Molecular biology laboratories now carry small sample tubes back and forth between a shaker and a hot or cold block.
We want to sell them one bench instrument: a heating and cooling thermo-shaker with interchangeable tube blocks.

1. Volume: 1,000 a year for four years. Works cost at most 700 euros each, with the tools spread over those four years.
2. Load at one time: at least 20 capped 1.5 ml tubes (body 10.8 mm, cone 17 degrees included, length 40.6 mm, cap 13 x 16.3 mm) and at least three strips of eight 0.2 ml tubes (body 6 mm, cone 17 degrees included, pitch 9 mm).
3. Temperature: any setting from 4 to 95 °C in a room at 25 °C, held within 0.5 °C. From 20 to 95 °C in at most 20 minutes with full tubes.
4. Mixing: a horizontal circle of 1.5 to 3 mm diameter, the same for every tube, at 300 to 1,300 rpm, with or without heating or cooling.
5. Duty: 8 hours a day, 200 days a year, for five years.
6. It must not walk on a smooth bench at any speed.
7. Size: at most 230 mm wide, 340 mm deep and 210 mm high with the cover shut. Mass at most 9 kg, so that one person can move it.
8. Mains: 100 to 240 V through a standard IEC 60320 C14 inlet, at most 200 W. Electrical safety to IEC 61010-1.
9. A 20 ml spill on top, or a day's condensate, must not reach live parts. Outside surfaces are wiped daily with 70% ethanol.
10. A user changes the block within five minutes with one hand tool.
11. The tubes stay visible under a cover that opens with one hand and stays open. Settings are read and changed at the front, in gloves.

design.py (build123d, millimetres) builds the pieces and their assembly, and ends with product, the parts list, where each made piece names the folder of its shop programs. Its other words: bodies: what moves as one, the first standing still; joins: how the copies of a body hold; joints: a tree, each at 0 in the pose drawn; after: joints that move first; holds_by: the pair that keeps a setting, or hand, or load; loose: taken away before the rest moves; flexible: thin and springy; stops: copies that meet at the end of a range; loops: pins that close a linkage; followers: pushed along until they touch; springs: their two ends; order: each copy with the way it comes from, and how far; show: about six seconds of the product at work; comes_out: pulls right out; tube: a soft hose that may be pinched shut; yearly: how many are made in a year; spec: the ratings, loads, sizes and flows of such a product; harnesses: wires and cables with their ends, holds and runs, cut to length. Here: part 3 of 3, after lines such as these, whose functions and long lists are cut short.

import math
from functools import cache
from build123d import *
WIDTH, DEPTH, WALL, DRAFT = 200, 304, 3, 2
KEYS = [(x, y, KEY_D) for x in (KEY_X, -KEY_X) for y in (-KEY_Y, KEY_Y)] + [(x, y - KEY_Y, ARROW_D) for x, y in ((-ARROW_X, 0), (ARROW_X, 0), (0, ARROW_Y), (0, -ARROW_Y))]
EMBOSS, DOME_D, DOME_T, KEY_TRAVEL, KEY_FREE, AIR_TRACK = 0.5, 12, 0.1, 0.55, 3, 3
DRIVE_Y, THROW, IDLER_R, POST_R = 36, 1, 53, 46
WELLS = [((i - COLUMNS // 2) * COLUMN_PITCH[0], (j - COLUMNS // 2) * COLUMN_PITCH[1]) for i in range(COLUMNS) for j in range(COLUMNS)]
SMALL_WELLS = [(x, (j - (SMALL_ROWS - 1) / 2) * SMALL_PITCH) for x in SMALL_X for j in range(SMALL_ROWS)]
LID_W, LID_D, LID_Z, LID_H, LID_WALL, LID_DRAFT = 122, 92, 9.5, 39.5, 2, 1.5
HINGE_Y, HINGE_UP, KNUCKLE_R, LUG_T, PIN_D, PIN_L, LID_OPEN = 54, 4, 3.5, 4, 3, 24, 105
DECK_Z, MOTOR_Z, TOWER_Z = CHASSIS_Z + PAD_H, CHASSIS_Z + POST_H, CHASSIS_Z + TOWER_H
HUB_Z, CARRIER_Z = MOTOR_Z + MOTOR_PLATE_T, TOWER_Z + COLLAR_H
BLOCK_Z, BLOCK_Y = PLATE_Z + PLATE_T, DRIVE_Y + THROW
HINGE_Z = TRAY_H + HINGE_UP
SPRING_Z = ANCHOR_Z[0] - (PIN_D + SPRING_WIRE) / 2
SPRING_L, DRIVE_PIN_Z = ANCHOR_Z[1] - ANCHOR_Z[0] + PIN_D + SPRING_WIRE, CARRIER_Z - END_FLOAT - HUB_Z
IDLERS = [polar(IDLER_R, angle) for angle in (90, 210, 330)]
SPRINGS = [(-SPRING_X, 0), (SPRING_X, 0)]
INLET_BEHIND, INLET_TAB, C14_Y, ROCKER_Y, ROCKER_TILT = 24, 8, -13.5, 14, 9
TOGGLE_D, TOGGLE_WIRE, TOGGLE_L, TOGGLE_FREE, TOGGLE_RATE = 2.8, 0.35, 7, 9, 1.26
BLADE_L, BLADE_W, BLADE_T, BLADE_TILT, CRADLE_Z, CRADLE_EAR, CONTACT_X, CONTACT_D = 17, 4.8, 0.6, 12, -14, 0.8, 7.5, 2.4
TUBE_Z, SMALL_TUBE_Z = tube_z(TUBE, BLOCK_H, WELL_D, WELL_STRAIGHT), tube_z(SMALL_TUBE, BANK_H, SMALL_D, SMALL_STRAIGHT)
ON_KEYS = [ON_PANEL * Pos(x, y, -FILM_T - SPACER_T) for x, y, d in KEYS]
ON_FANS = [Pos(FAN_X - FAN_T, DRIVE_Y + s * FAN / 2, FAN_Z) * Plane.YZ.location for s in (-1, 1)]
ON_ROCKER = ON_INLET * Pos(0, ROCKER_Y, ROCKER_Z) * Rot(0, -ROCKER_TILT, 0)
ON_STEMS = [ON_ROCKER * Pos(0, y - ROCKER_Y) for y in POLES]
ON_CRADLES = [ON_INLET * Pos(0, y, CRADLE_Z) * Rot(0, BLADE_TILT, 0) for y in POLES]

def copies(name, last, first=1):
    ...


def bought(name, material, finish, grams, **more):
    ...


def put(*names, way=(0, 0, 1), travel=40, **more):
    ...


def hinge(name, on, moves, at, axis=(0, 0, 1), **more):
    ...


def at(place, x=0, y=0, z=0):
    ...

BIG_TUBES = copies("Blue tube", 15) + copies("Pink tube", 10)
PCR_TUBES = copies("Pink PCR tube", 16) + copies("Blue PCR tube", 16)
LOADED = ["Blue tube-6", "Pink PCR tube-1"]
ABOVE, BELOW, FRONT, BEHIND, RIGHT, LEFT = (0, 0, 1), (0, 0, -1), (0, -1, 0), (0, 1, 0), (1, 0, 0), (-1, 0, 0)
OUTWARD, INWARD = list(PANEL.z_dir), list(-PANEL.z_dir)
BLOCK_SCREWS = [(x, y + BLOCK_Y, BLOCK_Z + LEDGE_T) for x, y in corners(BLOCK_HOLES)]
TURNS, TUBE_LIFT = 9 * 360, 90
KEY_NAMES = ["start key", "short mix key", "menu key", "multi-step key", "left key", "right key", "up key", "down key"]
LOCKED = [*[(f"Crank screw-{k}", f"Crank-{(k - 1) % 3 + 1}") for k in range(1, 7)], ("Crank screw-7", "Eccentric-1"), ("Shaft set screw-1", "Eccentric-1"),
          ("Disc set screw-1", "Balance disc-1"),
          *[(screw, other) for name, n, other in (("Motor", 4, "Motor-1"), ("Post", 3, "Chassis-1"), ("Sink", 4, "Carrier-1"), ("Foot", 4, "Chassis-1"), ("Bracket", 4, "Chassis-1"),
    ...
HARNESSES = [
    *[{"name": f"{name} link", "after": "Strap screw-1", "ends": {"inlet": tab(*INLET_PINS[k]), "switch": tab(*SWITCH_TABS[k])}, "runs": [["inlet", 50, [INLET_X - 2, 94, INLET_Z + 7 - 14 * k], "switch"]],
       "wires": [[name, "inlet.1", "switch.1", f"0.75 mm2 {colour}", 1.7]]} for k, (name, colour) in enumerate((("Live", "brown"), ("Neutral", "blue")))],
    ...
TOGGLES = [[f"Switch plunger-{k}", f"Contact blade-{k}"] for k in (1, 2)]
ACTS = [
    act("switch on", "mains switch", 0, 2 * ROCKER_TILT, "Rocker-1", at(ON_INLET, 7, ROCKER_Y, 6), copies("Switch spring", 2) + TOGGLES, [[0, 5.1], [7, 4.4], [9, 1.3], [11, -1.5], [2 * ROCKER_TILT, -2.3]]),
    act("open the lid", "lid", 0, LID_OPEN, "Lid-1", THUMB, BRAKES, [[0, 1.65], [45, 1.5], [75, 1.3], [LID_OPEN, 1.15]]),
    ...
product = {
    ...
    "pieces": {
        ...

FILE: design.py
        **{name: {"bought": size, "material": "stainless steel 304", "finish": "stainless steel"} for name, size in {  # where condensate forms
            "Plain washer": "ISO7089 M3", "Stack screw": "ISO4762 M3x16", "Plate earth screw": "ISO7045 M3x6", "Block screw": "ISO4762 M4x10", "Tray screw": "ISO7380 M3x6",
            "Hinge pin": "ISO2338 3x24", "Pilot pin": "ISO2338 3x8"}.items()},
        "Blue tube": bought("microtube 1.5 ml, capped", "PP", "#8fc3e8 plastic", 1, prop=True),
        "Pink tube": bought("microtube 1.5 ml, capped", "PP", "#e6b0cb plastic", 1, prop=True),
        "Pink PCR tube": bought("PCR tube 0.2 ml, capped", "PP", "#f0c2d6 plastic", 0.2, prop=True),
        "Blue PCR tube": bought("PCR tube 0.2 ml, capped", "PP", "#c3dcee plastic", 0.2, prop=True),
    },
    "bodies": {
        "frame": ["Chassis-1"],
        "rotor": ["Motor shaft-1", "Eccentric-1", "Shaft set screw-1", "Balance disc-1", "Disc set screw-1", "Bearing inner ring-7", "Crank washer-7", "Crank screw-7"],
        **{f"idler {k}": [f"Crank-{k}", *[f"{name}-{n}" for name in ("Bearing inner ring", "Crank washer", "Crank screw") for n in (k, k + 3)]] for k in (1, 2, 3)},
        "platform": ["Carrier-1", *copies("Bearing outer ring", 7, 4), "Heat sink-1", *copies("Sink screw", 4), *copies("Peltier module", 2), "Insulation-1", "Thermal plate-1",
                     "Thermal cut-out-1", "Temperature sensor-1", *copies("Insulating bush", 4), *copies("Plain washer", 4), *copies("Conical washer", 4), *copies("Stack screw", 4),
                     "Sink cut-out-1", *copies("Tie mount", 2), *copies("Mount screw", 2), *copies("Seat ring", 3), *copies("Anchor pin", 4, 3), *copies("Pilot pin", 2),
                     *copies("Edge foam", 2), "Apron-1", "Small lock washer-5", "Plate earth screw-1"],
        **{f"block screw {k}": [f"Block screw-{k}"] for k in (1, 2, 3, 4)},
        "block": ["Block-1", "Tray-1", *copies("Tray screw", 2), *copies("Hinge pin", 2), *copies("Friction ring", 4), *copies("Plain washer", 6, 5), *copies("Tray sleeve", 2),
                  *[tube for tube in BIG_TUBES + PCR_TUBES if tube not in LOADED]],
        "lid": ["Lid-1", *copies("Hinge leaf", 2)],
        "tube": LOADED[:1], "PCR tube": LOADED[1:], "impeller 1": ["Fan rotor-1"], "impeller 2": ["Fan rotor-2"], "rocker": ["Rocker-1", *copies("Switch spring", 2)],
        **{f"plunger {k}": [f"Switch plunger-{k}"] for k in (1, 2)}, **{f"blade {k}": [f"Contact blade-{k}"] for k in (1, 2)},
        **{name: [f"Dome crown-{k}"] for k, name in enumerate(KEY_NAMES, 1)},
    },
    "joins": [
        *[[f"Bearing outer ring-{k}", "Chassis-1" if k < 4 else "Carrier-1", "glue"] for k in (1, 2, 3, 7)],  # retaining compound, against a shoulder
        *[[f"Bearing outer ring-{k + 3}", f"Seat ring-{k}", "press"] for k in (1, 2, 3)],
        *[[screw, other, "glue"] for screw, other in LOCKED],  # a thread locker that a key can undo
        *[[f"{name}-{k}", other, "glue"] for k in (1, 2) for name, other in (("Hinge leaf", "Lid-1"), ("Hinge pin", "Tray-1"))],
        ["Thermal cut-out-1", "Thermal plate-1", "glue"], ["Temperature sensor-1", "Thermal plate-1", "glue"], ["Mains inlet-1", "Rear panel-1", "snap"],
        ["Display header-1", "Display board-1", "solder"], ["Display header-1", "Control board-1", "solder"],
        ["Key board-1", "Housing-1", "glue"], ["Key spacer-1", "Key board-1", "glue"], ["Key film-1", "Key spacer-1", "glue"],
        ["Window pane-1", "Housing-1", "glue"], ["Key film-1", "Window pane-1", "glue"], ["Key film-1", "Housing-1", "glue"],
        *[[dome, "Key board-1", "glue"] for dome in copies("Dome rim", len(KEYS))],  # by the patch of tape that each is sold on
        ["Sink cut-out-1", "Heat sink-1", "glue"], ["Intake gasket-1", "Fan bracket-1", "glue"],
        *[[f"{name}-{k}", "Thermal plate-1", join] for k in (1, 2) for name, join in (("Edge foam", "glue"), ("Pilot pin", "press"))],
        *[[tube, "Block-1", "rests"] for tube in BIG_TUBES + PCR_TUBES if tube not in LOADED],
    ],
    "joints": [
        hinge("motor", "frame", "rotor", (0, DRIVE_Y, MOTOR_Z)),
        hinge("orbit", "rotor", "platform", (0, BLOCK_Y, CARRIER_Z)),
        *[hinge(f"idler {k}", "frame", f"idler {k}", (x, y + DRIVE_Y, TOWER_Z)) for k, (x, y) in enumerate(IDLERS, 1)],
        *[{"name": f"block screw {k}", "type": "screw", "on": "platform", "moves": f"block screw {k}", "at": list(place), "axis": [0, 0, 1], "pitch": 0.7, "range": [0, TURNS],
           "after": {"lid": LID_OPEN}, "comes_out": True} for k, place in enumerate(BLOCK_SCREWS, 1)],
        {"name": "block", "type": "slide", "on": "platform", "moves": "block", "at": [0, BLOCK_Y, BLOCK_Z], "axis": [0, 0, 1], "range": [0, 40], "comes_out": True, "holds_by": "hand",  # in use the four screws hold it
         "after": {"lid": LID_OPEN, **{f"block screw {k}": TURNS for k in (1, 2, 3, 4)}}},
        hinge("lid", "block", "lid", (0, BLOCK_Y + HINGE_Y, BLOCK_Z + HINGE_Z), LEFT, range=[0, LID_OPEN], holds_by=["Friction ring-1", "Hinge leaf-1"]),
        *[{"name": name, "type": "slide", "on": "block", "moves": name, "at": [x, y + BLOCK_Y, z], "axis": [0, 0, 1], "range": [0, TUBE_LIFT], "loose": True, "after": {"lid": LID_OPEN}}
          for name, (x, y), z in (("tube", WELLS[10], TUBE_Z), ("PCR tube", SMALL_WELLS[0], SMALL_TUBE_Z))],
        *[hinge(f"fan {k}", "frame", f"impeller {k}", place.position, RIGHT) for k, place in enumerate(ON_FANS, 1)],
        hinge("mains switch", "frame", "rocker", at(ON_ROCKER), RIGHT, range=[0, 2 * ROCKER_TILT]),
        *[{"name": f"plunger {k}", "type": "slide", "on": "rocker", "moves": f"plunger {k}", "at": at(place, z=-TOGGLE_L), "axis": list(place.z_axis.direction), "range": [0, 1]} for k, place in enumerate(ON_STEMS, 1)],
        *[hinge(f"blade {k}", "frame", f"blade {k}", at(place), LEFT, range=[0, 2 * BLADE_TILT]) for k, place in enumerate(ON_CRADLES, 1)],
        *[{"name": name, "type": "slide", "on": "frame", "moves": name, "at": at(place), "axis": INWARD, "range": [0, KEY_TRAVEL]} for name, place in zip(KEY_NAMES, ON_KEYS)],  # dome and pillow flex
    ],
    "loops": [{"between": [f"idler {k}", "platform"], "at": [x, y + BLOCK_Y, CARRIER_Z], "axis": [0, 0, 1]} for k, (x, y) in enumerate(IDLERS, 1)],
    "stops": [{"joint": "lid", "at": 0, "between": ["Lid-1", "Tray-1"]}, {"joint": "lid", "at": LID_OPEN, "between": ["Hinge leaf-1", "Tray-1"]},
              {"joint": "block", "at": 0, "between": ["Block-1", "Thermal plate-1"]},
              *[{"joint": "mains switch", "at": angle, "between": ["Rocker-1", "Mains inlet-1"]} for angle in (0, 2 * ROCKER_TILT)],
              *[{"joint": f"blade {k}", "at": angle, "between": [f"Contact blade-{k}", "Mains inlet-1"]} for k in (1, 2) for angle in (0, 2 * BLADE_TILT)]],
    "followers": [*[{"joint": f"plunger {k}", "between": pair, "toward": -1} for k, pair in enumerate(TOGGLES, 1)],
                  *[{"joint": f"blade {k}", "between": pair[::-1], "toward": 1} for k, pair in enumerate(TOGGLES, 1)]],  # in switching off, the same spring tips the blade back
    "springs": [*[{"copy": f"Preload spring-{k}", "from": ["frame", [x, y + DRIVE_Y, SPRING_Z]], "to": ["platform", [x, y + BLOCK_Y, SPRING_Z + SPRING_L]]} for k, (x, y) in enumerate(SPRINGS, 1)],
                *[{"copy": f"Switch spring-{k}", "from": ["rocker", at(place)], "to": [f"plunger {k}", at(place, z=-TOGGLE_L)]} for k, place in enumerate(ON_STEMS, 1)]],
    "harnesses": HARNESSES,
    "order": [
        put("Chassis-1"),
        put("Power supply-1"), put(copies("Small lock washer", 4), way=BELOW), put(copies("Supply screw", 4), way=BELOW),
        *[step for k in (1, 2, 3) for step in (
            {"group": f"idler {k}", "steps": [put(f"Crank-{k}"), *[put(names, way=way) for n, way in ((k, BELOW), (k + 3, ABOVE))
                                                                   for names in ([f"Bearing outer ring-{n}", f"Bearing inner ring-{n}"], f"Crank washer-{n}", f"Crank screw-{n}")]]},
            put(f"@idler {k}"))],
        {"group": "drive", "steps": [put("Motor-1", "Motor shaft-1"), put("Motor plate-1"), put(copies("Motor screw", 4)), put("Eccentric-1"), put("Shaft set screw-1", way=BEHIND),
                                     put("Balance disc-1"), put("Disc set screw-1", way=BEHIND), put("Tie mount-3"), put("Mount screw-3")]},
        put("@drive", travel=70), put(copies("Post screw", 3)),  # left loose until the carrier is on
        {"group": "carrier", "steps": [put("Carrier-1"), put("Bearing outer ring-7", "Bearing inner ring-7", way=BELOW), put(copies("Seat ring", 3), way=BELOW)]},
        put("@carrier"), put("Crank washer-7"), put("Crank screw-7"),
        put(copies("Anchor pin", 2), way=BELOW), put(copies("Preload spring", 2), travel=80), put(copies("Anchor pin", 4, 3)),
        {"group": "plate", "steps": [put("Thermal plate-1"), put(copies("Pilot pin", 2)), put("Thermal cut-out-1", way=BELOW), put("Temperature sensor-1", way=FRONT), put(copies("Insulating bush", 4))]},
        {"group": "stack", "steps": [put("Heat sink-1"), *[put(f"{name}-{k}", way=way) for k, way in ((1, FRONT), (2, BEHIND)) for name in ("Tie mount", "Mount screw")],
                                     put("Sink cut-out-1"), put(copies("Peltier module", 2)), put("Insulation-1"), put("@plate"),
                                     put(copies("Plain washer", 4)), put(copies("Conical washer", 4)), put(copies("Stack screw", 4)), put("Edge foam-1", way=RIGHT, travel=60), put("Edge foam-2", way=LEFT, travel=60)]},
        put("@stack"), put(copies("Sink screw", 4), travel=60),
        put("Rear panel-1", travel=60), put(copies("Bracket screw", 4, 3), travel=60),
        put("Mains inlet-1", "Rocker-1", *[copies(name, 2) for name in ("Switch spring", "Switch plunger", "Contact blade")], way=BEHIND),
        put(copies("Earth lock washer", 2)), put(copies("Earth screw", 2)),  # the earth wires' rings go under the heads
        put("Small lock washer-5", way=BEHIND), put("Plate earth screw-1", way=BEHIND), put(copies("Tie mount", 6, 4)), put(copies("Mount screw", 6, 4)),
        {"group": "strap", "steps": [put("Board strap-2"), put("Tie mount-7", way=BEHIND), put("Mount screw-7", way=BEHIND)]},
        put("Board strap-1", travel=110), put("@strap", travel=110), put(copies("Strap screw", 2)),
        put("Fan bracket-1", way=RIGHT), put(copies("Bracket screw", 2)), put("Fan-1", "Fan rotor-1", way=BEHIND, travel=90), put("Fan-2", "Fan rotor-2", way=BEHIND, travel=50),
        put(copies("Fan nut", 4)[::2], way=BELOW, travel=15), put(copies("Fan nut", 4)[1::2]), put(copies("Fan screw", 4), way=RIGHT), put("Intake gasket-1", way=RIGHT),
        {"group": "display", "steps": [put("Display board-1", "Display bezel-1", "Display screen-1"), put("Display header-1", way=INWARD), put(copies("Standoff", 4), way=INWARD),
                                       put(copies("Display screw", 4), way=OUTWARD), put("Control board-1", way=INWARD), put(copies("Standoff screw", 4), way=INWARD)]},
        put("@display", way=OUTWARD), put(copies("Board screw", 4), way=OUTWARD),
        put("Base-1", way=BELOW, travel=110), *[put(f"Foot-{k}", f"Foot washer-{k}", way=BELOW) for k in (1, 2, 3, 4)], put(copies("Foot screw", 4), way=BELOW),
        {"group": "cover", "steps": [put("Housing-1"), put("Key board-1", way=OUTWARD), put("Key spacer-1", way=OUTWARD), put("Window pane-1", way=OUTWARD),
                                     *[put(f"Dome rim-{k}", f"Dome crown-{k}", way=OUTWARD) for k in range(1, len(KEYS) + 1)], put("Key film-1", way=OUTWARD)]},
        put("@cover", travel=110), put(copies("Case screw", 4), way=BELOW, travel=130),
        put("Apron-1"),  # stretched over the plate into its groove, like a grommet
        {"group": "block", "steps": [put("Block-1"), put("Tray-1"), put(copies("Tray sleeve", 2)), put(copies("Plain washer", 6, 5)), put(copies("Tray screw", 2))]},
        put("@block"), put(copies("Block screw", 4)), put(BIG_TUBES, PCR_TUBES[::2]), put(PCR_TUBES[1::2]),  # the user loads the tubes, with the lid open
        {"group": "lid", "steps": [put("Lid-1"), put(copies("Hinge leaf", 2), way=BEHIND)]},
        put("@lid", travel=50), put(copies("Friction ring", 4), way=BEHIND), put("Hinge pin-1", way=LEFT), put("Hinge pin-2", way=RIGHT),
    ],
    "show": [{"move": {"lid": LID_OPEN}, "seconds": 1.2}, {"move": {"lid": 0}, "seconds": 1.2}, {"light": True, "seconds": 0.4},
             {"move": {"motor": 3600, "fan 1": 3600, "fan 2": 3600}, "seconds": 3.2, "steady": True}],
    "spec": {"size": [WIDTH, DEPTH, BLOCK_Z + LID_Z + LID_H], "grams": 8000, "volts": 230, "watts": 150, "rpm": 1500, "range_c": [0, 100], "hot": {"Thermal plate-1": 100, "Block-1": 100},
             "mates": [["Block-1", "tube 1.5 hole"], ["Block-1", "tube 0.2 hole"], ["Block-1", "pitch 9"]], "loads": [{"joint": "lid", "newtons": 30}],
             "wetted": BIG_TUBES + PCR_TUBES, "meets": ["water", "ethanol"], "acts": ACTS},
}
